**Background**

A technical college wants to cut sheet-metal parts in its own training workshop. It needs a three-axis Cartesian gantry that carries a fibre laser cutting head over a cutting table. The college provides an interlocked, light-tight cell, the laser, the chiller, the gas supply and the control cabinet. The maker is a small machine builder.

**Goals**

- Travel of 1,000 by 1,000 mm in plan and 400 mm upright, at 1,000 mm/s in plan and 500 mm/s upright.
- Cut flat parts of up to 700 by 800 mm in one setting.
- Carry 8 kg in all on the upright axis.
- The nozzle cuts 0.5 mm above the sheet. At 5 m/s² its height may change by no more than 0.2 mm.
- Carry 100 kg of sheet, spread over the table.
- Survive a run into the end of the horizontal travel at full speed.
- Leave 200 mm of clear floor on both sides of the table, for sweeping out scrap.

**Constraints**

- 40 machines a year, at a middle price.
- Floor space of 2.0 by 2.3 m and height of 1.7 m, moving parts included. Free hoses may reach further.
- Less than 300 kg in all.
- The floor may be 5 mm out of level.
- Sparks and cutting dust must be kept off the running surfaces.
- Supplies: nitrogen at 20 bar, water at 4 bar, 230 V single phase. The laser's fibre is 7 mm thick, comes with a QBH plug fitted, and should bend no tighter than 200 mm.
- An emergency stop to ISO 13850 at the loading end.
- The maker can't machine a welded frame wider than 500 mm, and has no budget for moulds.

---

**What has to move, and how hard**

Forces come first. I estimate 79 kg for everything that travels along the rails, or 90 kg with the motors' inertia. At 5 m/s² that needs 90 × 5 = 450 N. The cross carriage with its column and head is 27 kg, and acts like 33 kg with its motor, so it needs 165 N. The upright axis lifts 8 kg.

The sheet could move under a fixed bridge instead. But a 1 m table with 1 m of travel uses the whole 2.0 m of floor before anything else is added. So the table stands still and the bridge moves.

**Four pedestals instead of a frame**

A single welded frame would hold both rails, but it would need machining over a width the maker can't reach. I put each rail on two separate pedestals, welded from 10 and 12 mm S235 plate, and get the accuracy by adjustment. A post of 60 mm steel tube carries each rail near mid span. Each rail stands on ten M12 studs with a nut above and below each pedestal or post top. As drawn it can go 6 mm down or 7 mm up, which covers the floor's 5 mm. Three anchors hold each pedestal's foot, and two each post's.

The table is 1,000 mm wide and the feet are 240 mm. With 200 mm clear on each side the rails must be at least 1,640 mm apart. I choose 1,720, which leaves 230 mm on the tighter side. The table touches neither rail, so dropping a sheet on it doesn't disturb them.

**One track section, used three times**

Rails and beam share a section: a 6061 bar 140 mm wide, two 15 mm profile guides and a helical rack. One carriage layout, one drive, one end stop and one type of bellows then serve all three tracks. At 40 machines a year, repetition saves more than special parts would. The bars are sawn from flat stock, and the guide and rack seats are milled with their holes in one set-up, so they come out parallel. Steel bars of the same size would add about 84 kg and take the machine from 267 to some 351 kg, over the limit.

The beam needs more depth than the rails. The column stands beside it, so accelerating along the rails twists it. 27 kg at 5 m/s², about 0.25 m above the beam, gives 33.8 N m. I estimate 90 kN m/rad at mid span, so the twist is 0.375 mrad. The nozzle is 225 mm from the beam's middle and dips 0.08 mm. That takes a bar 35 mm deep between the carriages. At 20 mm the bar alone would keep (20/35)³ = 0.19 of that stiffness. Over the carriages it stays at 20 mm, so the bridge sits low.

**Drives**

A 750 W servo straight on a pinion of 23.87 mm radius gives 2.39 / 0.02387 = 100 N. That is too little, so a 5:1 planetary gearbox goes between: 2.39 × 5 × 0.94 / 0.02387 = 470 N. One motor turn moves 30 mm, and 1,000 mm/s needs 2,000 of its 3,000 rpm.

A single drive would have to push all 79 kg from one end of a long beam, and would skew it. I drive both rails. With the cross carriage at the end of its travel, the busier side moves 31.5 + 0.79 × 27 = 53 kg and needs 264 N. The cross axis has the same drive. Slots in the gearbox plate and a push screw set the backlash.

**Stopping a runaway**

At each end an inductive switch under the carriage trips 2 mm past the travel, and a 30 J hydraulic absorber meets the carriage 15 mm past it. At 1 m/s the busier rail brings ½ × 53 × 1² = 26 J, stopped in 13 mm with about 2 kN. The end stops are 20 mm steel plate, and a thinned finger on each trips the switch.

**A column that stays put**

If the whole column lifted, its motor would rise from 1,339 to 1,739 mm and break the height limit, and its mass would rise with it. So the column is fixed to the cross carriage and only a slider moves inside it. The column is a 6063 extrusion, 126 by 58 mm. Its section needs a die of its own. The maker has no budget for moulds, and must still be asked whether a die can be paid for; if not, the housing must be bolted up from flat bars.

A 400 W servo turns a 16 mm ball screw with 10 mm lead: 1.27 × 2π × 0.9 / 0.010 = 720 N, and 500 mm/s at 3,000 rpm. Such a screw runs back under load, so the motor has a brake. Two angular-contact bearings hold the screw's top, and its foot floats. With all 8 kg on the head's axis, 111 mm from the screw, the moment is 9 N m. The slider's blocks are 64 mm apart and each takes about 70 N from it.

The price of a fixed column is its foot, whose screw heads pass 31 mm above the slats. The machine is for flat sheet only.

**Table**

The frame is stainless tube. Twenty-two steel slats drop into slots, because they wear and must be changed without tools. A middle carrier takes about 400 N of a 1,000 N load. Over its 938 mm that is 47 N m, or 112 MPa at the slots, against 235 MPa yield.

**Sheet, plastic and bought parts**

Tray, chain bracket, panel and bellows flanges are laser-cut and bent. The junction box and lid are sintered from nylon powder, which needs no mould. Guides, racks, gearboxes, servos, screw, absorbers, bellows, chain and cutting head are bought. The bellows are flame-resistant fabric.

**Hoses and the fibre**

A chain beside the beam carries the lines to the cross carriage. From there the head's lines climb the column and arch over its motor with slack for the whole lift; all but the fibre come down a stay beside the head. Behind the far rail the lines hang in a free loop to a connector panel. The fibre keeps its plug, so it is laid into an open slot there.

The chain's radius is about 91 mm. The fibre has its outermost lane and still bends at 100 mm. A chain that gave it 200 would stand over 400 mm high and need a much taller bracket on the carriage. The low chain as drawn misses the limit, so it must give way to that taller one, and the fibre's bends beyond it and in the arch must open to 200 mm too. The taller, heavier bracket's stiffness has to be worked out, and the fibre's supplier must approve the new run before the first machine ships.

**Assembly and service**

Pedestals and posts are set out and anchored, and the rails are levelled on their nuts, those on the posts last. Carriages slide on, and the beam drops onto dowels. The cross carriage follows, then the column, built on the bench. Drives are lowered in and pushed into mesh. Stops, bellows, head, chain and lines come next, and the table slides in last. Limit switches on the carriages unscrew from above, with the carriage in place.

**Check against the brief**

- Travel and speeds: met, 1,000 by 1,000 by 400 mm, at 1,000 and 500 mm/s.
- Part size: met, 800 by 933 mm. Only 800 mm of the gantry's travel lies over the slats. The rest takes the head clear of the table to change nozzle and window.
- 8 kg upright: met, 720 N against 78 N of weight.
- Nozzle height at 5 m/s²: to be tested. The beam accounts for 0.08 mm of the 0.2 mm; the rails add to it. Their tilt under the carriages as the bridge accelerates has to be worked out before release. If the total passes 0.2 mm, the rail bars must be made deeper.
- 100 kg on the table: met, 112 MPa at the carrier's slots.
- Run into the end: missed while a motor still pushes. With the drives off the absorber copes, 26 of 30 J. A motor still pushing at 470 N adds 6 J and overloads the absorber, so the switches must act first. At its peak of 1,400 N it adds 1,400 × 0.013 = 18 J, nearly 45 J in all. As the masses are estimates, the absorbers must be changed for ones of at least 50 J in the same stroke, which may need thicker end stops and taller bellows over them.
- Clear floor: met, 230 mm.
- Space: met, 1.71 by 2.04 m, and 1.46 m high with the head up.
- Mass: met by estimate, 267 kg.
- Floor out of level: met for the rails, 6 mm down and 7 mm up. The table has no levelling feet, so steel shims of 1, 2 and 2 mm for each of its corners must come with the machine to make up the 5 mm. They aren't among its parts yet.
- Covered guides: met on rails and beam. Missed on the column, whose cover strip leaves open slots beside it for the slider. Flame-resistant bellows above and below the slider must close them; their folded length has to be worked out and may make the column longer at its top, with the head hung lower on the slider.
- Supplies: all four servos run on 230 V. The gas hose, valve and bulkhead fitting bear 20 bar or more; gas and water lines are to be pressure tested.
- Fibre bend: missed, 100 mm in the chain, 120 at rest beyond it and 150 in the arch.
- Emergency stop: the button is 930 mm above the floor at the loading end. The stop itself runs through a safety relay in the college's cabinet, and is to be tested with it.
- Price: not costed. Quotes for the bought parts at 40 machines a year, and the maker's own hours, have to be added up before release.

The weakest spot is the rail between its supports. On pedestals alone it would be free for 1,320 mm, and under 465 N the bar alone would sag 3.8 mm if pinned and 1.0 mm if clamped. The post leaves 720 mm free at most, which keeps (720/1,320)³ = 0.16 of that: 0.62 mm pinned and 0.16 mm clamped. The stud pairs and the steel guides bring it below the first figure. The head's height sensor follows a slow sag, but it must be measured on the first machine.

I haven't yet drawn the fibre's wider bends, the column's bellows, the stronger absorbers or the table's shims in the model that follows. I won't release the machine until all four are in it.

design.py (build123d, millimetres) builds the pieces and their assembly, and ends with product, the parts list, where each made piece names the folder of its shop programs. Its other words: bodies: what moves as one, the first standing still; joins: how the copies of a body hold; joints: a tree, each at 0 in the pose drawn; stops: copies that meet at the end of a range; loops: pins that close a linkage; couples: gears, screws, belts and cables; cables: drawn only; order: each copy with the way it comes from, and how far; show: about six seconds of the product at work; slings: cloth or cord fast to two bodies; carries: the load of its use; yearly: how many are made in a year; spec: the ratings, loads, sizes and flows of such a product; drives: what moves each axis; tools: tool points with their payload. Part 1 of 4:

FILE: design.py
"""Open three-axis gantry with a fibre laser cutting head over a slat table.

The rails (axis Y, joint "gantry") run along x, the beam (axis X, joint "cross") along y.
Rails and beam share one track section: x along it, z up from the underside of its base.
"""
import math
from collections import defaultdict, namedtuple
from contextlib import contextmanager

from build123d import *


# ---------------------------------------------------------------- axes
RAIL_SPACING, RAIL_HEIGHT = 1720, 463
TRAVEL, LIFT_TRAVEL = 1000, 400  # free of the limit switches
TRIP, OVERRUN, LIFT_OVERRUN = 2, 15, 5  # past each end of the travel: to the switch, and to the buffer
STROKE, LIFT_STROKE = TRAVEL + 2 * OVERRUN, LIFT_TRAVEL + 2 * LIFT_OVERRUN
GANTRY_AT, CROSS_AT, LIFT_AT = -220, 215, 61  # carriages from mid travel, slider above its lower buffer
NOZZLE_GAP = 0.5  # while cutting; the lift's travel ends with the nozzle 1 above the slats' tips

# ---------------------------------------------------------------- pedestals
PEDESTAL_X, PEDESTAL_HEIGHT = 696, 445
FOOT_SIZE, TOP_SIZE, PAD_T, WALL_T = (230, 240), (150, 224), 12, 10
WALL_FOOT, WALL_TOP, WEB_WIDTH, WEB_INSET = 200, 135, 190, 17
WALL_HEIGHT = PEDESTAL_HEIGHT - 2 * PAD_T
WALL_LEAN = math.degrees(math.atan((WALL_FOOT - WALL_TOP) / 2 / WALL_HEIGHT))
WEB_LENGTH = WALL_HEIGHT + 0.5
ANCHOR_X, WEB_ANCHOR_X, ANCHOR_Y, LEVELLER_LENGTH = -85, 50, 55, 25  # the two anchors by the web
STUD_X, STUD_LENGTH = 690, 65
# A post near mid span leaves 720 of rail free at most; it stands between two guide screws, clear of the stop button's plug
SUPPORT_X, SUPPORT_TUBE, SUPPORT_PLATE = 60, 60, (80, 132)
# The stop button stands on a post on the far left pedestal, at the end where sheets are loaded, 930 above the floor (ISO 13850)
POST_X, POST_Y, POST_LENGTH, POST_WALL, POST_R, POST_OUTLET = -660, 93, 380, 3, 6, 25
POST_PLATE, POST_SCREWS, STOP_BOX, STOP_BOX_WALL, STOP_BOX_SCREWS = (70, 36, 6), 52, (72, 72, 62), 3, 58

# ---------------------------------------------------------------- tracks
TRACK_W, BASE_T, END_T = 140, 20, 10
RAIL_LENGTH = 1530
BEAM_LENGTH = RAIL_SPACING + TRACK_W - 2 * END_T
# Between its carriages the beam is 35 deep. With its guides it has 90 kN m/rad at mid span, so the column rings at 28 Hz,
# and the nozzle dips 0.08 at the working 5 m/s2 and 0.15 at rated thrust
BELLY_T, BELLY_LENGTH = 15, RAIL_SPACING - TRACK_W - 20
BEAM_EARTH = 700  # an earth screw toward each end
GUIDE, GUIDE_PITCH, GUIDE_Y, GUIDE_SEAT, SEAT_W = 15, 60, 49, 17, 17  # size 15 profile guides against a shoulder
RAIL_GUIDE, BEAM_GUIDE, LIFT_GUIDE = 1520, 1820, 570
BLOCK_LENGTH, BLOCK_W, BLOCK_TOP, BLOCK_HOLES = 61.4, 34, 28, 26  # HGH15CA ball blocks
MODULE, TEETH, TOOTH_PITCH, BACKLASH = 1.5, 30, 5, 0.1  # helical rack and pinion, 150 mm a turn
HELIX = math.acos(math.pi * MODULE / TOOTH_PITCH)
FLANK = math.atan(math.tan(math.radians(20)) / math.cos(HELIX))
PITCH_R = TEETH * TOOTH_PITCH / 2 / math.pi
ROLL = -360 / (TEETH * TOOTH_PITCH)  # degrees of pinion for one millimetre
PINION_Y, PINION_FACE, HUB_D, HUB_LENGTH = 6, 15, 36, 14
RACK_LENGTH, RACK_W, RACK_H, RACK_SEAT, RACK_PITCH, RACK_HOLE = 1200, 15, 17, 19, 120, 6
RACK_BACK = round(PINION_Y - PITCH_R + MODULE - RACK_W, 1)
DECK_T, SKIRT_T, CARRIAGE_H = 12, 3.5, 36
SKIRTS = (-GUIDE_Y - BLOCK_W / 2, TRACK_W / 2 - SKIRT_T)  # their inner faces; the first is the datum of two ball blocks
TRACK_H = GUIDE_SEAT + BLOCK_TOP + DECK_T
# Clips (x, y, heading) hold the switch leads under the deck, clear of the pinion, where they need it
Carriage = namedtuple("Carriage", "length block_x drive_x lead_hole earth_x clips")
GANTRY = Carriage(286, 108, 67, (19.5, -61), 20, {-1: [(-50, 10, 0)], 1: [(54, 41, 180), (24, -2, 270)]})
CROSS = Carriage(200, 62, 0, (-71, -2), -28, {-1: [], 1: [(20, 33, 150), (-20, 33, 210)]})
CLIP_D, CLIP_W, CLIP_T, CLIP_REACH = 5, 8, 2, 7
PINION_WINDOW, LEAD_HOLE = 60, 9
BEAM_X, BEAM_BOLTS, BEAM_DOWELS = -57, (60, 40), 90  # the beam's seat on a gantry carriage
STRIKER, STRIKER_Y = 20, -2  # lug under each end of a carriage
SWITCH, SWITCH_HOLES, SWITCH_Y, SWITCH_INSET = (30, 18, 8), 10, 21, 20  # inductive limit switches, 2 from their steel
SWITCH_SPOT, SWITCH_SCREW = 8, -4  # sensing spot and screws, ahead of a switch's middle
# At 1 m/s the gantry, 90 kg with its rotors' inertia, brings 23 J to each of two shock absorbers, which stop it with 1.8 kN each;
# the cross carriage brings 17 J to one
SHOCK_D, SHOCK_PITCH, SHOCK_BODY, SHOCK_STROKE, SHOCK_ROD, SHOCK_CAP, SHOCK_NUT = 14, 1.5, 78, 14, 4, (11, 8), (17, 5)
SHOCK_REACH = SHOCK_STROKE - 1  # the striker lands on the end stop before the absorber bottoms
STOP_T, STOP_LENGTH, STOP_TAIL, STOP_SCREWS, STOP_SINK = 20, 30, 65, (10, 55), 6.5
FINGER_W, FINGER_T = 16, 10  # the finger trips the switch ahead of the absorber
FINGER_LENGTH = SHOCK_REACH + OVERRUN - TRIP + SWITCH_INSET - SWITCH_SPOT
FLANGE_T, FLANGE_LIP, FLANGE_SCREW, FLANGE_PITCH = 2, 14, 8, 45
# A pleat opens to 23 of its 32 of cloth at the end of the stroke, and shuts to 1.5
BELLOWS_W, FOLD, CLOTH, RAIL_PLEATS, BEAM_PLEATS = 148, 16, 0.5, 50, 58
PLATE_SIZE, PLATE_T, PLATE_SCREWS, PLATE_SLOT = (94, 124), 10, (78, 110), (9.5, 5.5)
TAB_SIZE, TAB_T, TAB_SCREWS = (32, 26), 5, 18  # push screw tab that sets the backlash

# ---------------------------------------------------------------- motors and gearboxes
Servo = namedtuple("Servo", "square pilot circle shaft reach length cap drum brake plugs")
AXIS_SERVO = Servo(80, 70, 90, 19, 35, 77, 18, 44, 0, ((-3, 50), (-18, 62)))  # 750 W, 80 mm servo flange
LIFT_SERVO = Servo(60, 50, 70, 14, 30, 115, 20, 32, 35, ((-8, 70), (8, 98)))  # 400 W with brake, 60 mm servo flange
SERVO_FLANGE, PLUG = 8, (14, 15, 22)
GEAR_SQUARE, GEAR_PILOT, GEAR_CIRCLE, GEAR_HEIGHT, GEAR_CORNER, GEAR_RATIO = 90, 80, 100, 95, 6, 5
GEAR_SHAFT, GEAR_REACH, KEY_W, KEY_TOP = 20, 38, 6, 12.5  # DIN 6885 key 6 x 6
# An end screw and washer, sunk in the pinion, draw it against the shaft's shoulder and take the helix's 500 N
PINION_DROP, PINION_RECESS, END_WASHER = 46, (27, 7.5), (26, 3)

# ---------------------------------------------------------------- Z column: x up from the housing's foot, z out from its back
COLUMN_FOOT, COLUMN_LENGTH, COLUMN_W, COLUMN_D, COLUMN_END = 516, 676, 126, 58, 12
COLUMN_WALL, COLUMN_BACK, COLUMN_PAD, COLUMN_LEDGE, COLUMN_LIP = 5, 6, 10, 13, 10
LIFT_GUIDE_Y, LIFT_GUIDE_X, SCREW_Z, SCREW_LEAD = 38, 290, 29, 10
SHOULDER = LIFT_GUIDE_Y + GUIDE / 2
PORTS = [(y, z) for y in (-55, 55) for z in (6.5, 53)]
COLUMN_BOLTS, COLUMN_DOWELS = (105, 165, 225), (80, 220)
SLIDER_LENGTH, SLIDER_BLOCK_X, SLIDER_W, SLIDER_DECK, KEEL_Z = 130, 32, 114, 47, 9
KEEL_SIDES = (BLOCK_W / 2 - LIFT_GUIDE_Y, LIFT_GUIDE_Y - BLOCK_W / 2 - 1)  # the first is the datum of two ball blocks
WING_W, WING_TOP, WING_END, WING_SCREWS = 14, 63, 45, (-55, 35)
NUT_D, NUT_LENGTH, NUT_FLANGE, NUT_CIRCLE = 28, 47, 10, 38  # DIN 69051 ball nut 16 x 10
BUFFER_D, BUFFER_LENGTH, LIFT_BUFFERS = 12, 20, ((-33, 43), (33, 43))  # a pair at each end takes 6 J in 10 of squeeze
NUT_RELIEF = (52, 10)  # room in the bearing block for the nut's flange while the buffers give
THRUST_X = 2 * BUFFER_LENGTH + SLIDER_LENGTH + LIFT_STROKE
THRUST_LENGTH, THRUST_TOP, NIP = 40, 54, 0.2  # the bearings stand proud by NIP, so that their cap clamps them
THRUST_FACE = THRUST_X + THRUST_LENGTH + NIP
THRUST_BEARING, FOOT_BEARING = (12, 17.1, 28, 8), (10, 15.1, 26, 8)  # 7001 and 6000: bore, inner ring, outside, width
CAP_D, CAP_BORE, CAP_T, CAP_CIRCLE = 44, 23, 5, 36
SPACER_D, SPACER_BORE, SPACER_LENGTH = 17, 12.1, 6
LOCKNUT_T, THREAD_END, SCREW_TOP = 8, 634.5, 646  # the coupling seats on the thread's end, and both shafts stop short of its spider
COVER_W, COVER_T, COVER_SCREWS = 59, 2, 40
FLAG_SIZE, FLAG_T, FLAG_SCREWS, LIFT_SWITCH_Z = (28, 54), 3, 16, 30  # flag and switches on the far wall
LIFT_SWITCHES = {side: THRUST_X / 2 + side * ((LIFT_TRAVEL + FLAG_SIZE[0]) / 2 + TRIP - SWITCH_SPOT) for side in (-1, 1)}
MOUNT_T, MOUNT_NEAR, MOUNT_TOP, BOSS_FROM, BOSS_TO = 10, -48, 115, -22, 36
FENCE_T, FENCE_H = 5, 6  # the head's side bears on it, which sets the head upright
MOUNT_FAR = COLUMN_W / 2 + SWITCH[2] + 2
HEAD_SCREWS = [(x, y) for x in (-8, 22) for y in (-17, 17)]
UPRIGHT_W, UPRIGHT_T, UPRIGHT_SPAN, UPRIGHT_PITCH = 132, 15, (27, 238), 25
GUSSET_T, GUSSET_FOOT, GUSSET_TOE, GUSSET_TOP, GUSSET_HEIGHT = 12, 97, 38, 44, 137
GUSSET_Y, GUSSET_BACK_SCREWS, GUSSET_FOOT_SCREWS = 57, (23, 68, 113), (48, 85)
DECK_X = RAIL_HEIGHT + 2 * TRACK_H - COLUMN_FOOT  # the cross carriage's top, along the column
VALVE_SCREWS, VALVE_BODY = 32, (42, 30, 33)

# ---------------------------------------------------------------- head: z up from the nozzle's tip
HEAD_W, NOZZLE_DROP = 50, 135  # the tip lies so far below the slider's middle
STAY_T, STAY_EARTH = 6, (-42, 455)  # thickness and earth screw
STAY_OUTLINE = [(25, 222), (25, 325), (-40, 325), (-10, 541), (-50, 541), (-88, 285), (-104, 280), (-104, 222)]
STAY_SCREWS = [(x, y) for x in (-17, 17) for y in (245, 305)]
HOSE_PLATE, HOSE_PLATE_AT, HOSE_PLATE_SCREWS = (112, 76, 6), (11, 507), ((-47, -22), (-41, 21))
STAY_TIE, SOCKET_TIE, TIE_W, TIE_T, TIE_HOLE = (-7, 535), 412, 3.6, 1.1, 6
SADDLE_Z, SADDLE_H, SADDLE_EYE, SLEEVE_D = 515, 12, 16, 18  # a saddle on the hose plate carries the fibre plug's sleeve
AMP_SIZE, AMP_AT, AMP_LID = (60, 56, 32), (-74, 250), 2
AMP_SCREWS, AMP_SOCKET, AMP_JACK, AMP_PORT_Z = (51, 44), -9, 11, 19

# ---------------------------------------------------------------- chain, tray, boxes
TRAY_LENGTH, TRAY_X, TRAY_W, TRAY_T, TRAY_DROP, TRAY_LIP = 1390, -85, 115, 3, 11, 16
TRAY_SCREWS, TRAY_PITCH, TRAY_SCREW_Z = 7, 220, 11
TRAY_TIE, TRAY_TIE_SPAN = (1530, 145), 46  # it takes the pull of the free loop: from the near rail, and beside the beam's middle
# A tie round the far gearbox takes that pull for the leads that end on the far carriage: its height, and their places on its back
GEAR_TIE, FAR_LEADS = 69, {"Y2 limits": 29, "earth": 25, "Y2 encoder": 18, "Y2 power": 3}
CLAMP_Y, CLAMP_STATIONS = 81, (362, 770, 1178)  # cable clamps beside the beam's middle, from the near rail
CHAIN_PITCH, CHAIN_W, CHAIN_H, CHAIN_PLATE, CHAIN_PIN, CHAIN_KINK = 70, 74, 50, 4, 12, 45
CHAIN_R = CHAIN_PITCH / 2 / math.sin(math.radians(CHAIN_KINK / 2))
CHAIN_Y, CHAIN_START = 125, 1175  # beside the beam's middle; the fixed pin, from the near rail
LINKS, LYING_LINKS, CHAIN_FOOT, CHAIN_SCREW, CHAIN_SCREWS = 19, 5, 25.1, 47, 30  # the lying links never leave the tray
GRIP_X, GRIP_T = 37, 9  # strain relief in each end of the chain
BRACKET_T, BRACKET_W, BRACKET_X, BRACKET_REACH, BRACKET_DROP, BRACKET_SCREWS = 4, 60, -72, 95, 15, (-88, -62)
SHELF_TOP = TRAY_T - TRAY_DROP + 2 * CHAIN_R - TRACK_H
BOX_SIZE, BOX_WALL, BOX_FLOOR, BOX_AT, BOX_MOUNT = (60, 115, 35), 3, 6, (-75, 143), ((-9, -49), (9, -49))
BOX_SCREWS, GROMMET_HOLE = 105, 11  # lid and board screws lie on the middle line, where a driver passes the column
BOX_BOARD, BOX_BOARD_SCREWS, BOARD_T, BOX_POST, GROMMET_Z = (44, 90), (-40, 0, 40), 1.6, 11, 24
TRUNK_PLUG, VALVE_PLUG = (-5, 28), (12, 16)
SWITCH_PLUGS = {(axis, end): (x, -21 + 9 * end) for axis, x in (("Z", -11), ("X", 11)) for end in (-1, 1)}
PANEL_X, PANEL_T, PANEL_FLANGE, PANEL_WING, PANEL_SPAN, PANEL_SCREWS = 70, 3, 130, 128, (-80, 20), (-112, -35)  # behind the far rail
PORT_FIRST, PORT_PITCH, STOP_PORT, PANEL_NOTCH = (32, 3), 22, (-112, -24), (20, -58)
FIBRE_PORT, FIBRE_SLOT, GLAND_D, EARTH_PORT = (3.5, 3), 7.5, 16, (-0.8, 1)  # the fibre keeps its plug, and is laid in sideways
# The free loop passes over the panel's wing at every stroke, and may lie on it: the wing has a round corner and an edge trim
PANEL_CORNER, TRIM_T, TRIM_H, TRIM_START = 20, 2, 8, 8
LOOP_R, ARCH_R, RISER_R = 200, 150, 120  # the fibre's bends: behind the far rail, over the column, and at rest beyond the chain

# ---------------------------------------------------------------- table
# The table stands free, and is slid along between the rails. Where it stands, 800 of the gantry's travel lie over its slats;
# the controller enables the laser only there, and the rest serves to change nozzle and window
TABLE_AT, TABLE_SIZE, TABLE_HEIGHT, STRETCHER_TOP = (-125, 850), 1000, 445, 155
LEG, TUBE, TUBE_WALL, TUBE_R = (20, 40), 30, 2, 3  # each leg is a pair of tubes
TUBE_LENGTH = TABLE_SIZE - 2 * LEG[1]
SLATS, SLAT_PITCH, SLAT_T, SLAT_LENGTH, SLAT_FOOT, SLAT_HEIGHT = 22, 43.5, 2, 933, 425, 45
SPIKE_PITCH, SPIKE_HEIGHT, SLOT_PLAY = 35, 24, 0.4
TABLE_EARTH = (435, -22)  # the height sensor needs the sheet earthed
CARRIER_T, CARRIER_SLOT, MIDDLE_TOP, MIDDLE_HEIGHT, MIDDLE_LENGTH, SHOE = 3, 6, 460, 35, 984, (70, 25)
END_CARRIERS = [s * (TUBE_LENGTH - CARRIER_T) / 2 for s in (-1, 1)]
MIDDLE_CARRIERS = [(k + 0.5) * SPIKE_PITCH - SLAT_LENGTH / 2 for k in (7, 16)]
SHEET_SIZE, SHEET_T, SHEET_AT = 300, 1.5, (-447, 895)
SHEET_WINDOWS = [(-87, -88, 36, 46), (18, -88, 50, 46), (-22, 30, 24, 24), (26, 28, 24, 24), (22, 86, 42, 40), (100, -90, 40, 40), (100, 90, 40, 40)]
SHEET_STARS = [(-106, 112), (-92, 62), (-62, 120), (-46, 100), (-55, 64), (-14, 122), (34, 120), (20, -32)]
SHEET_SHAPES = [[(-112, -28), (-88, -34), (-56, 12), (-78, 40), (-104, 6)], [(-46, -52), (-16, -50), (-12, -92), (-32, -94), (-30, -70)]]

# ---------------------------------------------------------------- holes and threads
COARSE = {3: 0.5, 4: 0.7, 5: 0.8, 6: 1, 12: 1.75}
CLEARANCE = {3: 3.4, 4: 4.5, 5: 5.5, 6: 6.6, 12: 14}
COUNTERBORE = {3: 6.5, 4: 8, 5: 9.5, 6: 11, 12: 20}
LEAD_IN, DOWEL_TIGHT, DOWEL_FREE, JOURNAL_FIT = 0.5, 5.98, 6.02, 0.01  # reamers for 6 m6 dowels; m5 bearing journals
UP, DOWN, EAST, WEST, NORTH, SOUTH = (0, 0, 1), (0, 0, -1), (1, 0, 0), (-1, 0, 0), (0, 1, 0), (0, -1, 0)
ABOVE, BELOW = (Align.CENTER, Align.CENTER, Align.MIN), (Align.CENTER, Align.CENTER, Align.MAX)
Holes = namedtuple("Holes", "kind d points way depth through head sink pitch", defaults=(0, 0, 0))


def tapped(d, points, way, depth, through=False, pitch=None):
    return Holes("tap", d, points, way, depth, through, pitch=pitch or COARSE[d])


def cleared(screw, points, way, depth, sink=0):
    return Holes("drill", CLEARANCE[screw], points, way, depth, True, COUNTERBORE[screw], sink)


def drilled(d, points, way, depth):
    return Holes("drill", d, points, way, depth, True)


def reamed(d, points, way, depth):
    return Holes("ream", d, points, way, depth, True)


def bored(d, point, way, depth, through=False):
    """An H7 seat with a lead-in."""
    return Holes("bore", d, [point], way, depth, through)


def cut_holes(holes):
    """Cuts a table of holes in the part being built; a blind thread's core runs three pitches on."""
    for h in holes.values():
        with Locations(*[Plane(p, z_dir=-Vector(h.way)).location for p in h.points]):
            Cylinder(h.d / 2, h.depth, align=BELOW, mode=Mode.SUBTRACT)
            if h.sink:
                Cylinder(h.head / 2, h.sink, align=BELOW, mode=Mode.SUBTRACT)
            if h.kind == "tap" and not h.through:
                Cylinder((h.d - h.pitch) / 2, h.depth + 3 * h.pitch, align=BELOW, mode=Mode.SUBTRACT)
            if h.kind in ("bore", "ream"):
                Cone(h.d / 2, h.d / 2 + LEAD_IN, LEAD_IN, align=BELOW, mode=Mode.SUBTRACT)


def row(count, pitch, middle=0):
    return [middle + (k - (count - 1) / 2) * pitch for k in range(count)]


def grid(dx, dy, z, x=0, y=0):
    return [(u, v, z) for u in row(2, dx, x) for v in row(2, dy, y)]


def bolt_circle(d, z):
    return grid(d / math.sqrt(2), d / math.sqrt(2), z)


def round_screw_axis(d, x):
    return [(x, u, SCREW_Z + v) for u, v, _ in bolt_circle(d, 0)]


def guide_stations(length, middle=0):
    return row(length // GUIDE_PITCH + 1, GUIDE_PITCH, middle)


def block_screws(x, y, z):
    return [p for u, v, _ in grid(2 * x, 2 * y, 0) for p in grid(BLOCK_HOLES, BLOCK_HOLES, z, u, v)]


def slab(x0, x1, y0, y1, z0, z1, mode=Mode.ADD):
    with Locations(((x0 + x1) / 2, (y0 + y1) / 2, (z0 + z1) / 2)):
        Box(abs(x1 - x0), abs(y1 - y0), abs(z1 - z0), mode=mode)


def rounds(*steps, mode=Mode.ADD):
    """Cylinders along z: (diameter, from, to)."""
    for d, z0, z1 in steps:
        with Locations((0, 0, z0)):
            Cylinder(d / 2, z1 - z0, align=ABOVE, mode=mode)


def channel(d, a, b):
    """A drilling from a to just past b."""
    with Locations(Plane(a, z_dir=Vector(b) - Vector(a))):
        rounds((d, 0, math.dist(a, b) + 1), mode=Mode.SUBTRACT)


def outline(points, mode=Mode.ADD):
    area = sum(a[0] * b[1] - a[1] * b[0] for a, b in zip(points, points[1:] + points[:1]))
    Polygon(*(points if area > 0 else points[::-1]), align=None, mode=mode)


def both_halves(half):
    return half + [(-u, v) for u, v in reversed(half)]


def bent_section(points, t, bends):
    """A sheet's section; bends lists (inner corner, outer corner) by index; the inside radius is one thickness."""
    with BuildSketch(mode=Mode.PRIVATE) as section:
        outline(points)
        for corners in bends:
            for k, radius in zip(corners, (t, 2 * t)):
                fillet(section.vertices().sort_by_distance((*points[k], 0))[0], radius)
    return section.sketch


# ================================================================ pedestals
# The screw only takes the rock out of a foot before it is shimmed and anchored; the rails are levelled on their studs.
# Three M12 floor anchors a foot, set on site, take a full stop with 2.2 kN at most on one
FOOT_HOLES = {
    "levelling screw": tapped(12, [(ANCHOR_X, ANCHOR_Y, PAD_T)], DOWN, PAD_T, True),
    "anchors": cleared(12, [(ANCHOR_X, -ANCHOR_Y, PAD_T), *[(WEB_ANCHOR_X, y, PAD_T) for y in (-ANCHOR_Y, ANCHOR_Y)]], DOWN, PAD_T),
}
TOP_HOLES = {
    "studs": cleared(12, grid(GUIDE_PITCH, 2 * GUIDE_Y, PAD_T, STUD_X - PEDESTAL_X), DOWN, PAD_T),
    "post": tapped(5, [(x, POST_Y, PAD_T) for x in row(2, POST_SCREWS, -POST_X - PEDESTAL_X)], DOWN, PAD_T, True),
}


def make_foot_plate():
    with BuildPart() as part:
        with BuildSketch():
            RectangleRounded(*FOOT_SIZE, 15)
        extrude(amount=PAD_T)
        cut_holes(FOOT_HOLES)
    return part.part


def make_pedestal_wall():
    with BuildPart() as part:
        with BuildSketch():
            outline(both_halves([(WALL_FOOT / 2, 0), (WALL_TOP / 2, WALL_HEIGHT)]))
        extrude(amount=WALL_T)
    return part.part


def make_pedestal_web():
    with BuildPart() as part:
        Box(WEB_LENGTH, WEB_WIDTH, WALL_T, align=ABOVE)
    return part.part


def make_pedestal_top():
    with BuildPart() as part:
        with BuildSketch():
            RectangleRounded(*TOP_SIZE, 6)
        extrude(amount=PAD_T)
        cut_holes(TOP_HOLES)
    return part.part


SUPPORT_PLATE_HOLES = {"studs or anchors": cleared(12, [(0, y, PAD_T) for y in (-GUIDE_Y, GUIDE_Y)], DOWN, PAD_T)}


def make_support_plate():
    """Top and foot of a rail's middle post."""
    with BuildPart() as part:
        with BuildSketch():
            RectangleRounded(*SUPPORT_PLATE, 6)
        extrude(amount=PAD_T)
        cut_holes(SUPPORT_PLATE_HOLES)
    return part.part


def make_support_tube():
    return tube(SUPPORT_TUBE, SUPPORT_TUBE, WALL_HEIGHT)


POST_HOLES = {"lead": drilled(GROMMET_HOLE, [(TUBE / 2, 0, POST_OUTLET)], WEST, POST_WALL)}
POST_PLATE_HOLES = {
    "screws": cleared(5, [(x, 0, POST_PLATE[2]) for x in row(2, POST_SCREWS)], DOWN, POST_PLATE[2]),
    "lead": drilled(20, [(0, 0, POST_PLATE[2])], DOWN, POST_PLATE[2]),
}


def make_post_tube():
    with BuildPart() as part:
        with BuildSketch():
            RectangleRounded(TUBE, TUBE, POST_R)
            offset(amount=-POST_WALL, mode=Mode.SUBTRACT)
        extrude(amount=POST_LENGTH)
        cut_holes(POST_HOLES)
    return part.part


def make_post_plate():
    with BuildPart() as part:
        with BuildSketch():
            RectangleRounded(*POST_PLATE[:2], 4)
        extrude(amount=POST_PLATE[2])
        cut_holes(POST_PLATE_HOLES)
    return part.part


# ================================================================ tracks
RACK_STATIONS = row(RACK_LENGTH // RACK_PITCH, RACK_PITCH)
END_SCREWS = row(2, 36)


def switch_stations(carriage):
    return {side: side * (carriage.length / 2 - SWITCH_INSET) for side in (-1, 1)}


def switch_screws(stations, across):
    return [(x + side * SWITCH_SCREW, v) for side, x in stations.items() for v in row(2, SWITCH_HOLES, across)]


def base_holes(length, guide):
    return {
        "guide screws": tapped(4, [(x, y, GUIDE_SEAT) for y in (-GUIDE_Y, GUIDE_Y) for x in guide_stations(guide)], DOWN, 9),
        "rack screws": tapped(4, [(x, RACK_BACK + RACK_HOLE, RACK_SEAT) for x in RACK_STATIONS], DOWN, 10),
        "left end": tapped(5, [(-length / 2, y, BASE_T / 2) for y in END_SCREWS], EAST, 14),
        "right end": tapped(5, [(length / 2, y, BASE_T / 2) for y in END_SCREWS], WEST, 14),
    }


RAIL_HOLES = base_holes(RAIL_LENGTH, RAIL_GUIDE) | {
    "studs": tapped(12, [p for x in (-STUD_X, STUD_X) for p in grid(GUIDE_PITCH, 2 * GUIDE_Y, GUIDE_SEAT, x)]
                    + [(SUPPORT_X, y, GUIDE_SEAT) for y in (-GUIDE_Y, GUIDE_Y)], DOWN, GUIDE_SEAT, True),
    "panel": tapped(5, [(PANEL_X + x, TRACK_W / 2, BASE_T / 2) for x in PANEL_SCREWS], SOUTH, 14),  # on the near rail, one takes the earth screw
}
BEAM_HOLES = base_holes(BEAM_LENGTH, BEAM_GUIDE) | {
    "bolts": cleared(6, [p for x in row(2, RAIL_SPACING) for p in grid(*BEAM_BOLTS[::-1], BASE_T, x)], DOWN, BASE_T, 6.5),
    "ways to the switch screws": drilled(6.6, [(end - y, x - BEAM_X, BASE_T) for end in row(2, RAIL_SPACING)
                                               for x, y in switch_screws(switch_stations(GANTRY), SWITCH_Y) if x < 0], DOWN, BASE_T),
    "dowels": reamed(DOWEL_FREE, [(u, 0, BASE_T) for x in row(2, RAIL_SPACING) for u in row(2, BEAM_DOWELS, x)], DOWN, BASE_T),
    "tray": tapped(5, [(x, TRACK_W / 2, TRAY_SCREW_Z) for x in row(TRAY_SCREWS, TRAY_PITCH, TRAY_X)], SOUTH, 10),
    "earth screws": tapped(5, [(x, TRACK_W / 2, TRAY_SCREW_Z) for x in (-BEAM_EARTH, BEAM_EARTH)], SOUTH, 14),
}
SEATS = [(-GUIDE_Y - GUIDE / 2, GUIDE_SEAT), (GUIDE_Y + GUIDE / 2 - SEAT_W, GUIDE_SEAT), (RACK_BACK, RACK_SEAT)]  # near wall and floor of each groove


def track_base(length, holes, belly=0):
    with BuildPart() as part:
        Box(length, TRACK_W, BASE_T, align=ABOVE)
        if belly:
            Box(BELLY_LENGTH, TRACK_W, belly, align=BELOW)
        for y, floor in SEATS:
            slab(-length / 2, length / 2, y, y + SEAT_W, floor, BASE_T, Mode.SUBTRACT)
        cut_holes(holes)
    return part.part


def make_rail_base():
    return track_base(RAIL_LENGTH, RAIL_HOLES)


def make_beam():
    return track_base(BEAM_LENGTH, BEAM_HOLES, BELLY_T)


END_PLATE_HOLES = {"screws": cleared(5, [(x, BASE_T / 2, END_T) for x in END_SCREWS], DOWN, END_T, 5.5)}


def make_end_plate():
    with BuildPart() as part:
        with BuildSketch():
            RectangleRounded(TRACK_W, TRACK_H, 2, align=(Align.CENTER, Align.MIN))
        extrude(amount=END_T)
        cut_holes(END_PLATE_HOLES)
    return part.part


STOP_HOLES = {
    "screws": cleared(6, [(x, SWITCH_Y, STOP_T) for x in STOP_SCREWS], DOWN, STOP_T / 2, STOP_SINK),
    "screws, turned over": cleared(6, [(x, SWITCH_Y, 0) for x in STOP_SCREWS], UP, STOP_T / 2, STOP_SINK),
    "absorber": tapped(SHOCK_D, [(0, STRIKER_Y, STOP_T / 2)], EAST, STOP_LENGTH, True, SHOCK_PITCH),
}
STOP_NEAR, (FINGER_NEAR, FINGER_FAR), FINGER_STEP = STRIKER_Y - 12, row(2, FINGER_W, SWITCH_Y), (STOP_T - FINGER_T) / 2


def stop_x(carriage):
    return (STROKE + carriage.length) / 2 + SHOCK_REACH


def stop_threads(carriage):
    return tapped(6, [(s * (stop_x(carriage) + x), SWITCH_Y, BASE_T) for s in (-1, 1) for x in STOP_SCREWS], DOWN, 13.5)


RAIL_HOLES["end stops"], BEAM_HOLES["end stops"] = stop_threads(GANTRY), stop_threads(CROSS)


def stop_outline():
    with BuildSketch(mode=Mode.PRIVATE) as plan:
        outline([(0, STOP_NEAR), (STOP_LENGTH, STOP_NEAR), (STOP_LENGTH, FINGER_NEAR), (STOP_TAIL, FINGER_NEAR), (STOP_TAIL, FINGER_FAR),
                 (-FINGER_LENGTH, FINGER_FAR), (-FINGER_LENGTH, FINGER_NEAR), (0, FINGER_NEAR)])
        fillet(plan.vertices(), 2)
    return plan.sketch


def make_end_stop():
    """Turned over, it serves the other end of the track."""
    with BuildPart() as part:
        extrude(stop_outline(), STOP_T)
        for z in (0, STOP_T - FINGER_STEP):
            slab(-FINGER_LENGTH, 0, STOP_NEAR, FINGER_FAR, z, z + FINGER_STEP, Mode.SUBTRACT)
        cut_holes(STOP_HOLES)
    return part.part


def clip_seats(c):
    """Under the deck, at the clips' screws: x along the lead, z down."""
    return [Pos(x, y, -DECK_T) * Rot(0, 0, heading) * Rot(180, 0, 0) * Pos(0, CLIP_REACH, 0) for clips in c.clips.values() for x, y, heading in clips]


def carriage_holes(c):
    return {
        "block screws": cleared(4, block_screws(c.block_x, GUIDE_Y, 0), DOWN, DECK_T, 4.5),
        "gearbox plate": tapped(5, grid(*PLATE_SCREWS, 0, c.drive_x, PINION_Y), DOWN, DECK_T, True),
        "bellows flanges": tapped(4, [(x, y, 0) for x in row(2, c.length - 2 * FLANGE_SCREW) for y in row(3, FLANGE_PITCH)], DOWN, 7.5),
        "switch leads": drilled(LEAD_HOLE, [(*c.lead_hole, 0)], DOWN, DECK_T),
        "switches": cleared(3, [(*p, 0) for p in switch_screws(switch_stations(c), SWITCH_Y)], DOWN, DECK_T, 3.5),
        "lead clips": tapped(3, [tuple(seat.position) for seat in clip_seats(c)], UP, 7),
        "jack tab": tapped(4, [(x, TRACK_W / 2, -DECK_T / 2) for x in row(2, TAB_SCREWS, c.drive_x)], SOUTH, 11),
        "earth screw": tapped(5, [(c.earth_x, TRACK_W / 2, -DECK_T / 2)], SOUTH, 14),
    }


GANTRY_HOLES = carriage_holes(GANTRY) | {
    "beam bolts": tapped(6, grid(*BEAM_BOLTS, 0, BEAM_X), DOWN, DECK_T, True),
    "dowels": reamed(DOWEL_TIGHT, [(BEAM_X, y, 0) for y in row(2, BEAM_DOWELS)], DOWN, DECK_T),
    "side screw": tapped(5, [(-65, -TRACK_W / 2, -DECK_T / 2)], NORTH, 14),
}
CROSS_HOLES = carriage_holes(CROSS) | {
    "gusset screws": cleared(5, [(x, y - TRACK_W / 2, -DECK_T) for x in (-GUSSET_Y, GUSSET_Y) for y in GUSSET_FOOT_SCREWS], UP, DECK_T, 5.5),
    "upright": tapped(5, [(x, -TRACK_W / 2, -DECK_T / 2) for x in row(3, UPRIGHT_PITCH)], NORTH, 13),
    "chain bracket": tapped(5, [(x, TRACK_W / 2, -DECK_T / 2) for x in BRACKET_SCREWS], SOUTH, 11),
}


def carriage(c, holes):
    """A deck with two skirts that carry on the line of the bellows; the origin is in its top."""
    with BuildPart() as part:
        Box(c.length, TRACK_W, CARRIAGE_H, align=BELOW)
        slab(-c.length / 2, c.length / 2, *SKIRTS, -CARRIAGE_H, -DECK_T, Mode.SUBTRACT)
        with Locations(*[(x, STRIKER_Y) for x in row(2, c.length - STRIKER)]):
            Box(STRIKER, STRIKER, CARRIAGE_H, align=BELOW)
        with Locations((c.drive_x, PINION_Y)):
            Hole(PINION_WINDOW / 2)
        cut_holes(holes)
    return part.part


def make_gantry_carriage():
    return carriage(GANTRY, GANTRY_HOLES)


def make_cross_carriage():
    return carriage(CROSS, CROSS_HOLES)


FLANGE_HOLES = {"screws": cleared(4, [(-FLANGE_SCREW, y, FLANGE_T) for y in row(3, FLANGE_PITCH)], DOWN, FLANGE_T)}


def make_bellows_flange():
    """A lip on the carriage and a frame that straddles guides, rack and stop."""
    t = FLANGE_T
    section = [(-FLANGE_LIP, 0), (t, 0), (t, -CARRIAGE_H), (2 * t, -CARRIAGE_H), (2 * t, t), (-FLANGE_LIP, t)]
    with BuildPart() as part:
        extrude(Plane.XZ * bent_section(section, t, [(1, 4)]), TRACK_W / 2, both=True)
        slab(t, 2 * t, FOLD - BELLOWS_W / 2, BELLOWS_W / 2 - FOLD, -CARRIAGE_H, -FOLD, Mode.SUBTRACT)
        cut_holes(FLANGE_HOLES)
    return part.part


PLATE_HOLES = {
    "pilot": bored(GEAR_PILOT, (0, 0, PLATE_T), DOWN, PLATE_T, True),
    "gearbox screws": cleared(6, bolt_circle(GEAR_CIRCLE, 0), UP, PLATE_T, 6.5),
}


def make_gearbox_plate():
    with BuildPart() as part:
        with BuildSketch():
            RectangleRounded(*PLATE_SIZE, 4)
            with GridLocations(*PLATE_SCREWS, 2, 2):
                SlotOverall(*PLATE_SLOT, rotation=90, mode=Mode.SUBTRACT)
        extrude(amount=PLATE_T)
        cut_holes(PLATE_HOLES)
    return part.part


TAB_HOLES = {
    "screws": cleared(4, [(x, -DECK_T / 2, TAB_T) for x in row(2, TAB_SCREWS)], DOWN, TAB_T),
    "push screw": tapped(5, [(0, PLATE_T / 2, TAB_T)], DOWN, TAB_T, True),
}


def make_jack_tab():
    with BuildPart() as part:
        with BuildSketch():
            RectangleRounded(*TAB_SIZE, 3)
        extrude(amount=TAB_T)
        cut_holes(TAB_HOLES)
    return part.part


# ================================================================ Z column
COLUMN_SECTION = both_halves([
    (COLUMN_W / 2, 0), (COLUMN_W / 2, COLUMN_D), (SHOULDER + 1, COLUMN_D), (SHOULDER + 1, COLUMN_D - COLUMN_LIP),
    (COLUMN_W / 2 - COLUMN_WALL, COLUMN_D - COLUMN_LIP), (COLUMN_W / 2 - COLUMN_WALL, COLUMN_LEDGE),
    (SHOULDER, COLUMN_LEDGE), (SHOULDER, COLUMN_PAD), (SHOULDER - SEAT_W, COLUMN_PAD), (SHOULDER - SEAT_W - 4, COLUMN_BACK)])
THRUST_SCREWS, THRUST_SCREW_X = (16, 2 * LIFT_GUIDE_Y), 24
HOUSING_HOLES = {
    "guide screws": tapped(4, [(x, y, 0) for y in (-LIFT_GUIDE_Y, LIFT_GUIDE_Y) for x in guide_stations(LIFT_GUIDE, LIFT_GUIDE_X)], UP, COLUMN_PAD, True),
    "bearing block": tapped(5, grid(*THRUST_SCREWS, 0, THRUST_X + THRUST_SCREW_X), UP, COLUMN_PAD, True),
    "column bolts": tapped(6, [(x, y, 0) for y in (-LIFT_GUIDE_Y, LIFT_GUIDE_Y) for x in COLUMN_BOLTS], UP, COLUMN_PAD, True),
    "dowels": reamed(DOWEL_FREE, [(x, 0, 0) for x in COLUMN_DOWELS], UP, COLUMN_BACK),
    "switches": tapped(3, [(x, COLUMN_W / 2, z) for x, z in switch_screws(LIFT_SWITCHES, LIFT_SWITCH_Z)], SOUTH, COLUMN_WALL, True),
    "foot": tapped(5, [(0, *p) for p in PORTS], EAST, 12),
    "top": tapped(5, [(COLUMN_LENGTH, *p) for p in PORTS], WEST, 12),
}


def make_column_housing():
    with BuildPart() as part:
        with BuildSketch(Plane.YZ):
            outline(COLUMN_SECTION)
        extrude(amount=COLUMN_LENGTH)
        cut_holes(HOUSING_HOLES)
    return part.part


COVER_THREADS = tapped(4, [(x, COLUMN_D, COLUMN_END / 2) for x in row(2, COVER_SCREWS)], SOUTH, 7.5)
COLUMN_FOOT_HOLES = {
    "bearing seat": bored(FOOT_BEARING[2], (0, SCREW_Z, COLUMN_END), DOWN, FOOT_BEARING[3] + 1),  # the outer ring floats
    "buffers": tapped(4, [(*p, COLUMN_END) for p in LIFT_BUFFERS], DOWN, COLUMN_END, True),
    "screws": cleared(5, [(*p, 0) for p in PORTS], UP, COLUMN_END),
    "cover": COVER_THREADS,
}
MOTOR_PLATE_HOLES = {
    "pilot": bored(LIFT_SERVO.pilot, (0, SCREW_Z, COLUMN_END), DOWN, 4),
    "motor screws": tapped(5, [(x, SCREW_Z + y, z) for x, y, z in bolt_circle(LIFT_SERVO.circle, COLUMN_END)], DOWN, COLUMN_END, True),
    "shaft": drilled(20, [(0, SCREW_Z, COLUMN_END)], DOWN, COLUMN_END),
    "screws": cleared(5, [(*p, COLUMN_END) for p in PORTS], DOWN, COLUMN_END),
    "cover": tapped(4, [(x, COLUMN_D, 4) for x in row(2, COVER_SCREWS / 2)], SOUTH, 7.5),
}


def column_end(holes):
    with BuildPart() as part:
        with BuildSketch():
            RectangleRounded(COLUMN_W, COLUMN_D, 1, align=(Align.CENTER, Align.MIN))
        extrude(amount=COLUMN_END)
        cut_holes(holes)
    return part.part


def make_column_foot():
    return column_end(COLUMN_FOOT_HOLES)


def make_motor_plate():
    return column_end(MOTOR_PLATE_HOLES)


THRUST_HOLES = {
    "passage": drilled(22, [(0, SCREW_Z, THRUST_LENGTH)], DOWN, THRUST_LENGTH),
    "bearing seat": bored(THRUST_BEARING[2], (0, SCREW_Z, THRUST_LENGTH), DOWN, 2 * THRUST_BEARING[3] - NIP),
    "cap": tapped(3, [(x, SCREW_Z + y, z) for x, y, z in bolt_circle(CAP_CIRCLE, THRUST_LENGTH)], DOWN, 7),
    "buffers": tapped(4, [(*p, 0) for p in LIFT_BUFFERS], UP, 9.5),
    "screws": cleared(5, [(x, THRUST_TOP, z) for z, x, _ in grid(*THRUST_SCREWS, 0, THRUST_SCREW_X)], SOUTH, THRUST_TOP - COLUMN_PAD, 7.5),
}


def make_bearing_block():
    """It sits between the housing's guide shoulders with 0.1 of play."""
    with BuildPart() as part:
        with BuildSketch():
            with Locations((0, COLUMN_PAD)):
                RectangleRounded(2 * SHOULDER - 0.1, THRUST_TOP - COLUMN_PAD, 1, align=(Align.CENTER, Align.MIN))
        extrude(amount=THRUST_LENGTH)
        slab(*row(2, NUT_RELIEF[0]), COLUMN_PAD, THRUST_TOP, 0, NUT_RELIEF[1], Mode.SUBTRACT)
        cut_holes(THRUST_HOLES)
    return part.part


CAP_HOLES = {"screws": cleared(3, bolt_circle(CAP_CIRCLE, CAP_T), DOWN, CAP_T)}


def make_bearing_cap():
    with BuildPart() as part:
        Cylinder(CAP_D / 2, CAP_T, align=ABOVE)
        chamfer(part.edges().sort_by(Axis.Z)[-1], LEAD_IN)
        Hole(CAP_BORE / 2)
        cut_holes(CAP_HOLES)
    return part.part


def make_bearing_spacer():
    with BuildPart() as part:
        Cylinder(SPACER_D / 2, SPACER_LENGTH, align=ABOVE)
        chamfer(part.edges().sort_by(Axis.Z)[-1], LEAD_IN)
        Hole(SPACER_BORE / 2)
    return part.part


SLIDER_SEAT = COLUMN_PAD + BLOCK_TOP
SLIDER_HOLES = {
    "block screws": cleared(4, block_screws(SLIDER_BLOCK_X, LIFT_GUIDE_Y, SLIDER_DECK), DOWN, SLIDER_DECK - SLIDER_SEAT, 5.5),
    "head mount": tapped(5, [(x, y, WING_TOP) for x in WING_SCREWS for y in (-LIFT_GUIDE_Y, LIFT_GUIDE_Y)], DOWN, 14),
    "dowels": reamed(DOWEL_TIGHT, [(0, y, WING_TOP) for y in (-LIFT_GUIDE_Y, LIFT_GUIDE_Y)], DOWN, WING_TOP - SLIDER_SEAT),
    "passage": drilled(20, [(SLIDER_LENGTH / 2, 0, SCREW_Z)], WEST, SLIDER_LENGTH),
    "nut seat": bored(NUT_D, (SLIDER_LENGTH / 2, 0, SCREW_Z), WEST, NUT_LENGTH + 1),
    "nut screws": tapped(5, round_screw_axis(NUT_CIRCLE, SLIDER_LENGTH / 2), WEST, 12),
}


def make_lift_slider():
    """A keel for the ball nut between the blocks, and two wings that reach out beside the cover and stop short of the cable tie."""
    end = SLIDER_LENGTH / 2
    with BuildPart() as part:
        slab(-end, end, -SLIDER_W / 2, SLIDER_W / 2, SLIDER_SEAT, SLIDER_DECK)
        slab(-end, end, *KEEL_SIDES, KEEL_Z, SLIDER_SEAT)
        for y in (-LIFT_GUIDE_Y, LIFT_GUIDE_Y):
            slab(-end, WING_END, *row(2, WING_W, y), SLIDER_DECK, WING_TOP)
        cut_holes(SLIDER_HOLES)
    return part.part


COVER_HOLES = {"screws": cleared(4, [(z - COLUMN_END, x, COVER_T) for x, _, z in COLUMN_FOOT_HOLES["cover"].points]
                                 + [(COLUMN_LENGTH + z, x, COVER_T) for x, _, z in MOTOR_PLATE_HOLES["cover"].points], DOWN, COVER_T)}


def make_column_cover():
    with BuildPart() as part:
        with BuildSketch():
            with Locations((COLUMN_LENGTH / 2, 0)):
                RectangleRounded(COLUMN_LENGTH + 2 * COLUMN_END, COVER_W, 2)
        extrude(amount=COVER_T)
        cut_holes(COVER_HOLES)
    return part.part


UPRIGHT_HOLES = {
    "gusset screws": cleared(5, [(DECK_X + x, y, 0) for y in (-GUSSET_Y, GUSSET_Y) for x in GUSSET_BACK_SCREWS]
                             + [(DECK_X - DECK_T / 2, y, 0) for y in row(3, UPRIGHT_PITCH)], DOWN, UPRIGHT_T, 5.5),
    "dowels": reamed(DOWEL_TIGHT, [(x, 0, 0) for x in COLUMN_DOWELS], DOWN, UPRIGHT_T),
    "column bolts": cleared(6, [(x, y, -UPRIGHT_T) for x, y, _ in HOUSING_HOLES["column bolts"].points], UP, UPRIGHT_T, 8),
}


def make_upright():
    with BuildPart() as part:
        with BuildSketch():
            with Locations((UPRIGHT_SPAN[0], 0)):
                RectangleRounded(UPRIGHT_SPAN[1] - UPRIGHT_SPAN[0], UPRIGHT_W, 3, align=(Align.MIN, Align.CENTER))
        extrude(amount=-UPRIGHT_T)
        cut_holes(UPRIGHT_HOLES)
    return part.part


GUSSET_HOLES = {
    "upright": tapped(5, [(0, y, GUSSET_T / 2) for y in GUSSET_BACK_SCREWS], EAST, 13),
    "carriage": tapped(5, [(x, 0, GUSSET_T / 2) for x in GUSSET_FOOT_SCREWS], NORTH, 12),
    "valve": tapped(4, [(x, GUSSET_HEIGHT, GUSSET_T / 2) for x in row(2, VALVE_SCREWS, GUSSET_TOP / 2)], SOUTH, 9),
}


def make_gusset():
    with BuildPart() as part:
        with BuildSketch() as side:
            outline([(0, 0), (GUSSET_FOOT, 0), (GUSSET_FOOT, GUSSET_TOE), (GUSSET_TOP, GUSSET_HEIGHT), (0, GUSSET_HEIGHT)])
            fillet(side.vertices(), 1)
        extrude(amount=GUSSET_T)
        cut_holes(GUSSET_HOLES)
    return part.part


# ================================================================ pieces round the head
MOUNT_HEIGHT = MOUNT_TOP - WING_TOP
MOUNT_HOLES = {
    "screws": cleared(5, [(x, y, MOUNT_T) for x, y, _ in SLIDER_HOLES["head mount"].points], DOWN, MOUNT_T),
    "dowels": reamed(DOWEL_FREE, [(0, y, 0) for y in (-LIFT_GUIDE_Y, LIFT_GUIDE_Y)], UP, MOUNT_T),
    "head screws": cleared(5, [(*p, 0) for p in HEAD_SCREWS], UP, MOUNT_HEIGHT, MOUNT_HEIGHT - 16),
    "flag": tapped(4, [(x, MOUNT_FAR, MOUNT_T / 2) for x in row(2, FLAG_SCREWS)], SOUTH, 8),
}


def make_head_mount():
    with BuildPart() as part:
        slab(-SLIDER_LENGTH / 2, SLIDER_LENGTH / 2, MOUNT_NEAR, MOUNT_FAR, 0, MOUNT_T)
        fillet(part.edges().filter_by(Axis.Z), 4)
        slab(BOSS_FROM, BOSS_TO, -HEAD_W / 2, HEAD_W / 2, MOUNT_T, MOUNT_HEIGHT)
        slab(BOSS_FROM, BOSS_TO, HEAD_W / 2, HEAD_W / 2 + FENCE_T, MOUNT_T, MOUNT_HEIGHT + FENCE_H)
        cut_holes(MOUNT_HOLES)
    return part.part


FLAG_HOLES = {"screws": cleared(4, [(x, 0, FLAG_T) for x in row(2, FLAG_SCREWS)], DOWN, FLAG_T)}


def make_switch_flag():
    with BuildPart() as part:
        with BuildSketch():
            with Locations((0, -7)):
                RectangleRounded(*FLAG_SIZE, 2, align=(Align.CENTER, Align.MIN))
        extrude(amount=FLAG_T)
        cut_holes(FLAG_HOLES)
    return part.part


STAY_HOLES = {
    "head": cleared(4, [(*p, -STAY_T) for p in STAY_SCREWS], UP, STAY_T),
    "amplifier": cleared(3, [(x, AMP_AT[1], -STAY_T) for x in row(2, AMP_SCREWS[0], AMP_AT[0])], UP, STAY_T),
    "hose plate": tapped(4, [(HOSE_PLATE_AT[0] + x, HOSE_PLATE_AT[1] + y, 0) for x, y in HOSE_PLATE_SCREWS], DOWN, STAY_T, True),
    "earth screw": tapped(4, [(*STAY_EARTH, 0)], DOWN, STAY_T, True),
}


def make_hose_stay():
    with BuildPart() as part:
        with BuildSketch() as side:
            outline(STAY_OUTLINE)
            fillet(side.vertices(), 4)
        extrude(amount=-STAY_T)
        cut_holes(STAY_HOLES)
    return part.part


HOSE_PLATE_HOLES = {
    "screws": cleared(4, [(*p, 0) for p in HOSE_PLATE_SCREWS], UP, HOSE_PLATE[2]),
    "saddle": cleared(4, [(-HOSE_PLATE_AT[0], SADDLE_Z - HOSE_PLATE_AT[1], 0)], UP, HOSE_PLATE[2]),
    "tie": drilled(TIE_HOLE, [(STAY_TIE[0] - HOSE_PLATE_AT[0], STAY_TIE[1] - HOSE_PLATE_AT[1], 0)], UP, HOSE_PLATE[2]),
}


def make_hose_plate():
    with BuildPart() as part:
        with BuildSketch():
            RectangleRounded(*HOSE_PLATE[:2], 5)
        extrude(amount=HOSE_PLATE[2])
        cut_holes(HOSE_PLATE_HOLES)
    return part.part


# ================================================================ tray, bracket, junction box, panel
CHAIN_ANCHOR = RAIL_SPACING / 2 - CHAIN_START - CHAIN_SCREW - TRAY_X
TRAY_HOLES = {
    "screws": cleared(5, [(x, TRAY_T, TRAY_DROP + TRAY_SCREW_Z) for x in row(TRAY_SCREWS, TRAY_PITCH)], SOUTH, TRAY_T),
    "chain": cleared(5, [(CHAIN_ANCHOR, y, 0) for y in row(2, CHAIN_SCREWS, CHAIN_Y - TRACK_W / 2)], UP, TRAY_T),
    "earth screw": cleared(5, [(-BEAM_EARTH - TRAY_X, TRAY_T, TRAY_DROP + TRAY_SCREW_Z)], SOUTH, TRAY_T),
    "tie": drilled(TIE_HOLE, [(RAIL_SPACING / 2 - TRAY_TIE[0] - TRAY_X, y, 0) for y in row(2, TRAY_TIE_SPAN, TRAY_TIE[1] - TRACK_W / 2)], UP, TRAY_T),
}


def make_chain_tray():
    t, back = TRAY_T, TRAY_DROP + BASE_T
    section = [(0, back), (0, 0), (TRAY_W, 0), (TRAY_W, TRAY_LIP), (TRAY_W - t, TRAY_LIP), (TRAY_W - t, t), (t, t), (t, back)]
    with BuildPart() as part:
        extrude(Plane.YZ * bent_section(section, t, [(6, 1), (5, 2)]), TRAY_LENGTH / 2, both=True)
        cut_holes(TRAY_HOLES)
    return part.part


CHAIN_END = CHAIN_START - CHAIN_PITCH

BRACKET_HOLES = {
    "screws": cleared(5, [(x - BRACKET_X, BRACKET_T, -DECK_T / 2) for x in BRACKET_SCREWS], SOUTH, BRACKET_T),
    "chain": cleared(5, [(RAIL_SPACING / 2 + CROSS_AT - CHAIN_END - CHAIN_SCREW - BRACKET_X, y, SHELF_TOP - BRACKET_T)
                         for y in row(2, CHAIN_SCREWS, CHAIN_Y - TRACK_W / 2)], UP, BRACKET_T),
    "box": tapped(4, [(BOX_AT[0] + x - BRACKET_X, 0, BOX_AT[1] + y) for x, y in BOX_MOUNT], NORTH, BRACKET_T, True),
}


def make_chain_bracket():
    t = BRACKET_T
    section = [(0, -BRACKET_DROP), (t, -BRACKET_DROP), (t, SHELF_TOP - t), (BRACKET_REACH, SHELF_TOP - t), (BRACKET_REACH, SHELF_TOP), (0, SHELF_TOP)]
    with BuildPart() as part:
        extrude(Plane.YZ * bent_section(section, t, [(2, 5)]), BRACKET_W / 2, both=True)
        cut_holes(BRACKET_HOLES)
    return part.part


BOX_HOLES = {
    "screws": cleared(4, [(*p, BOX_FLOOR) for p in BOX_MOUNT], DOWN, BOX_FLOOR),
    "lid": drilled(2.3, [(0, y, BOX_SIZE[2]) for y in row(2, BOX_SCREWS)], DOWN, 9),
    "board": drilled(2.3, [(0, y, BOX_POST) for y in BOX_BOARD_SCREWS], DOWN, 9),
    "switch leads": drilled(GROMMET_HOLE, [(x, -BOX_SIZE[1] / 2, GROMMET_Z) for x in row(2, 20)], NORTH, BOX_WALL),
    "trunk and valve": drilled(GROMMET_HOLE, [(x, BOX_SIZE[1] / 2, GROMMET_Z) for x in row(2, 20)], SOUTH, BOX_WALL),
}
BOX_LID_HOLES = {"screws": cleared(3, [(0, y, BOX_WALL) for y in row(2, BOX_SCREWS)], DOWN, BOX_WALL)}
BOX_BOARD_HOLES = {"screws": drilled(3.2, [(0, y, BOARD_T) for y in BOX_BOARD_SCREWS], DOWN, BOARD_T)}


def make_junction_box():
    width, length, depth = BOX_SIZE
    with BuildPart() as part:
        with BuildSketch():
            RectangleRounded(width, length, 5)
        extrude(amount=depth)
        with BuildSketch(Plane.XY.offset(BOX_FLOOR)):
            RectangleRounded(width - 2 * BOX_WALL, length - 2 * BOX_WALL, 2)
            with GridLocations(0, length, 1, 2):
                RectangleRounded(7, 18, 3, mode=Mode.SUBTRACT)
        extrude(amount=depth, mode=Mode.SUBTRACT)
        with Locations(*[(0, y) for y in BOX_BOARD_SCREWS]):  # ribs under the board
            Box(BOX_BOARD[0], 7, BOX_POST, align=ABOVE)
        cut_holes(BOX_HOLES)
    return part.part


def make_junction_lid():
    with BuildPart() as part:
        with BuildSketch():
            RectangleRounded(*BOX_SIZE[:2], 5)
        extrude(amount=BOX_WALL)
        chamfer(part.edges().group_by(Axis.Z)[-1], 1)
        cut_holes(BOX_LID_HOLES)
    return part.part


def make_junction_board():
    with BuildPart() as part:
        Box(*BOX_BOARD, BOARD_T, align=ABOVE)
        cut_holes(BOX_BOARD_HOLES)
    return part.part


def panel_port(across, down):
    return (0, PORT_FIRST[0] + across * PORT_PITCH, PORT_FIRST[1] - down * PORT_PITCH)


PANEL_HOLES = {
    "screws": cleared(5, [(x, PANEL_T, BASE_T / 2) for x in PANEL_SCREWS], SOUTH, PANEL_T),
    "stop port": tapped(12, [(STOP_PORT[0], 0, STOP_PORT[1])], NORTH, PANEL_T, True, 1),
    "ports": tapped(12, [panel_port(i, j) for i in range(4) for j in range(4) if (i, j) != (3, 3)], WEST, PANEL_T, True, 1),  # M12 x 1 feed-throughs
    "fibre": drilled(GLAND_D + 0.5, [panel_port(*FIBRE_PORT)], WEST, PANEL_T),
    "earth stud": cleared(5, [panel_port(*EARTH_PORT)], WEST, PANEL_T),
}


def make_connector_panel():
    t = PANEL_T
    section = [(-PANEL_FLANGE, 0), (0, 0), (0, PANEL_WING), (-t, PANEL_WING), (-t, t), (-PANEL_FLANGE, t)]
    with BuildPart() as part:
        extrude(Plane.XY.offset(PANEL_SPAN[0]) * bent_section(section, t, [(4, 1)]), PANEL_SPAN[1] - PANEL_SPAN[0], dir=UP)
        fillet(part.edges().group_by(Axis.Y)[-1].sort_by(Axis.Z)[-1], PANEL_CORNER)
        slab(-PANEL_FLANGE, 0, 0, PANEL_NOTCH[0], PANEL_SPAN[0], PANEL_NOTCH[1], Mode.SUBTRACT)
        _, y, z = panel_port(*FIBRE_PORT)
        slab(-t, 0, *row(2, FIBRE_SLOT, y), PANEL_SPAN[0], z, Mode.SUBTRACT)
        cut_holes(PANEL_HOLES)
    return part.part


# ================================================================ table
def tube(width, height, length):
    with BuildPart() as part:
        with BuildSketch():
            RectangleRounded(width, height, TUBE_R)
            RectangleRounded(width - 2 * TUBE_WALL, height - 2 * TUBE_WALL, TUBE_R - TUBE_WALL, mode=Mode.SUBTRACT)
        extrude(amount=length)
    return part.part


def make_table_leg():
    return tube(*LEG, TABLE_HEIGHT)


def make_table_rail():
    return tube(TUBE, TUBE, TUBE_LENGTH)


def slat_slots():
    with GridLocations(SLAT_PITCH, 0, SLATS, 1):
        Rectangle(SLAT_T + SLOT_PLAY, 2 * CARRIER_SLOT, mode=Mode.SUBTRACT)


def make_end_carrier():
    with BuildPart() as part:
        with BuildSketch():
            Rectangle(TABLE_SIZE - 2 * TUBE, TUBE, align=(Align.CENTER, Align.MAX))
            slat_slots()
        extrude(amount=CARRIER_T)
    return part.part


CARRIER_HOLES = {"earth stud": cleared(5, [(*TABLE_EARTH, CARRIER_T)], DOWN, CARRIER_T)}


def make_middle_carrier():
    """Its ears lie on the table's side rails."""
    with BuildPart() as part:
        with BuildSketch():
            Rectangle(TABLE_SIZE - 2 * TUBE - 2, MIDDLE_HEIGHT, align=(Align.CENTER, Align.MAX))
            Rectangle(MIDDLE_LENGTH, MIDDLE_TOP - TABLE_HEIGHT, align=(Align.CENTER, Align.MAX))
            slat_slots()
        extrude(amount=CARRIER_T)
        cut_holes(CARRIER_HOLES)
    return part.part


def make_carrier_shoe():
    with BuildPart() as part:
        with BuildSketch():
            RectangleRounded(*SHOE, 2, align=(Align.CENTER, Align.MIN))
        extrude(amount=CARRIER_T)
    return part.part
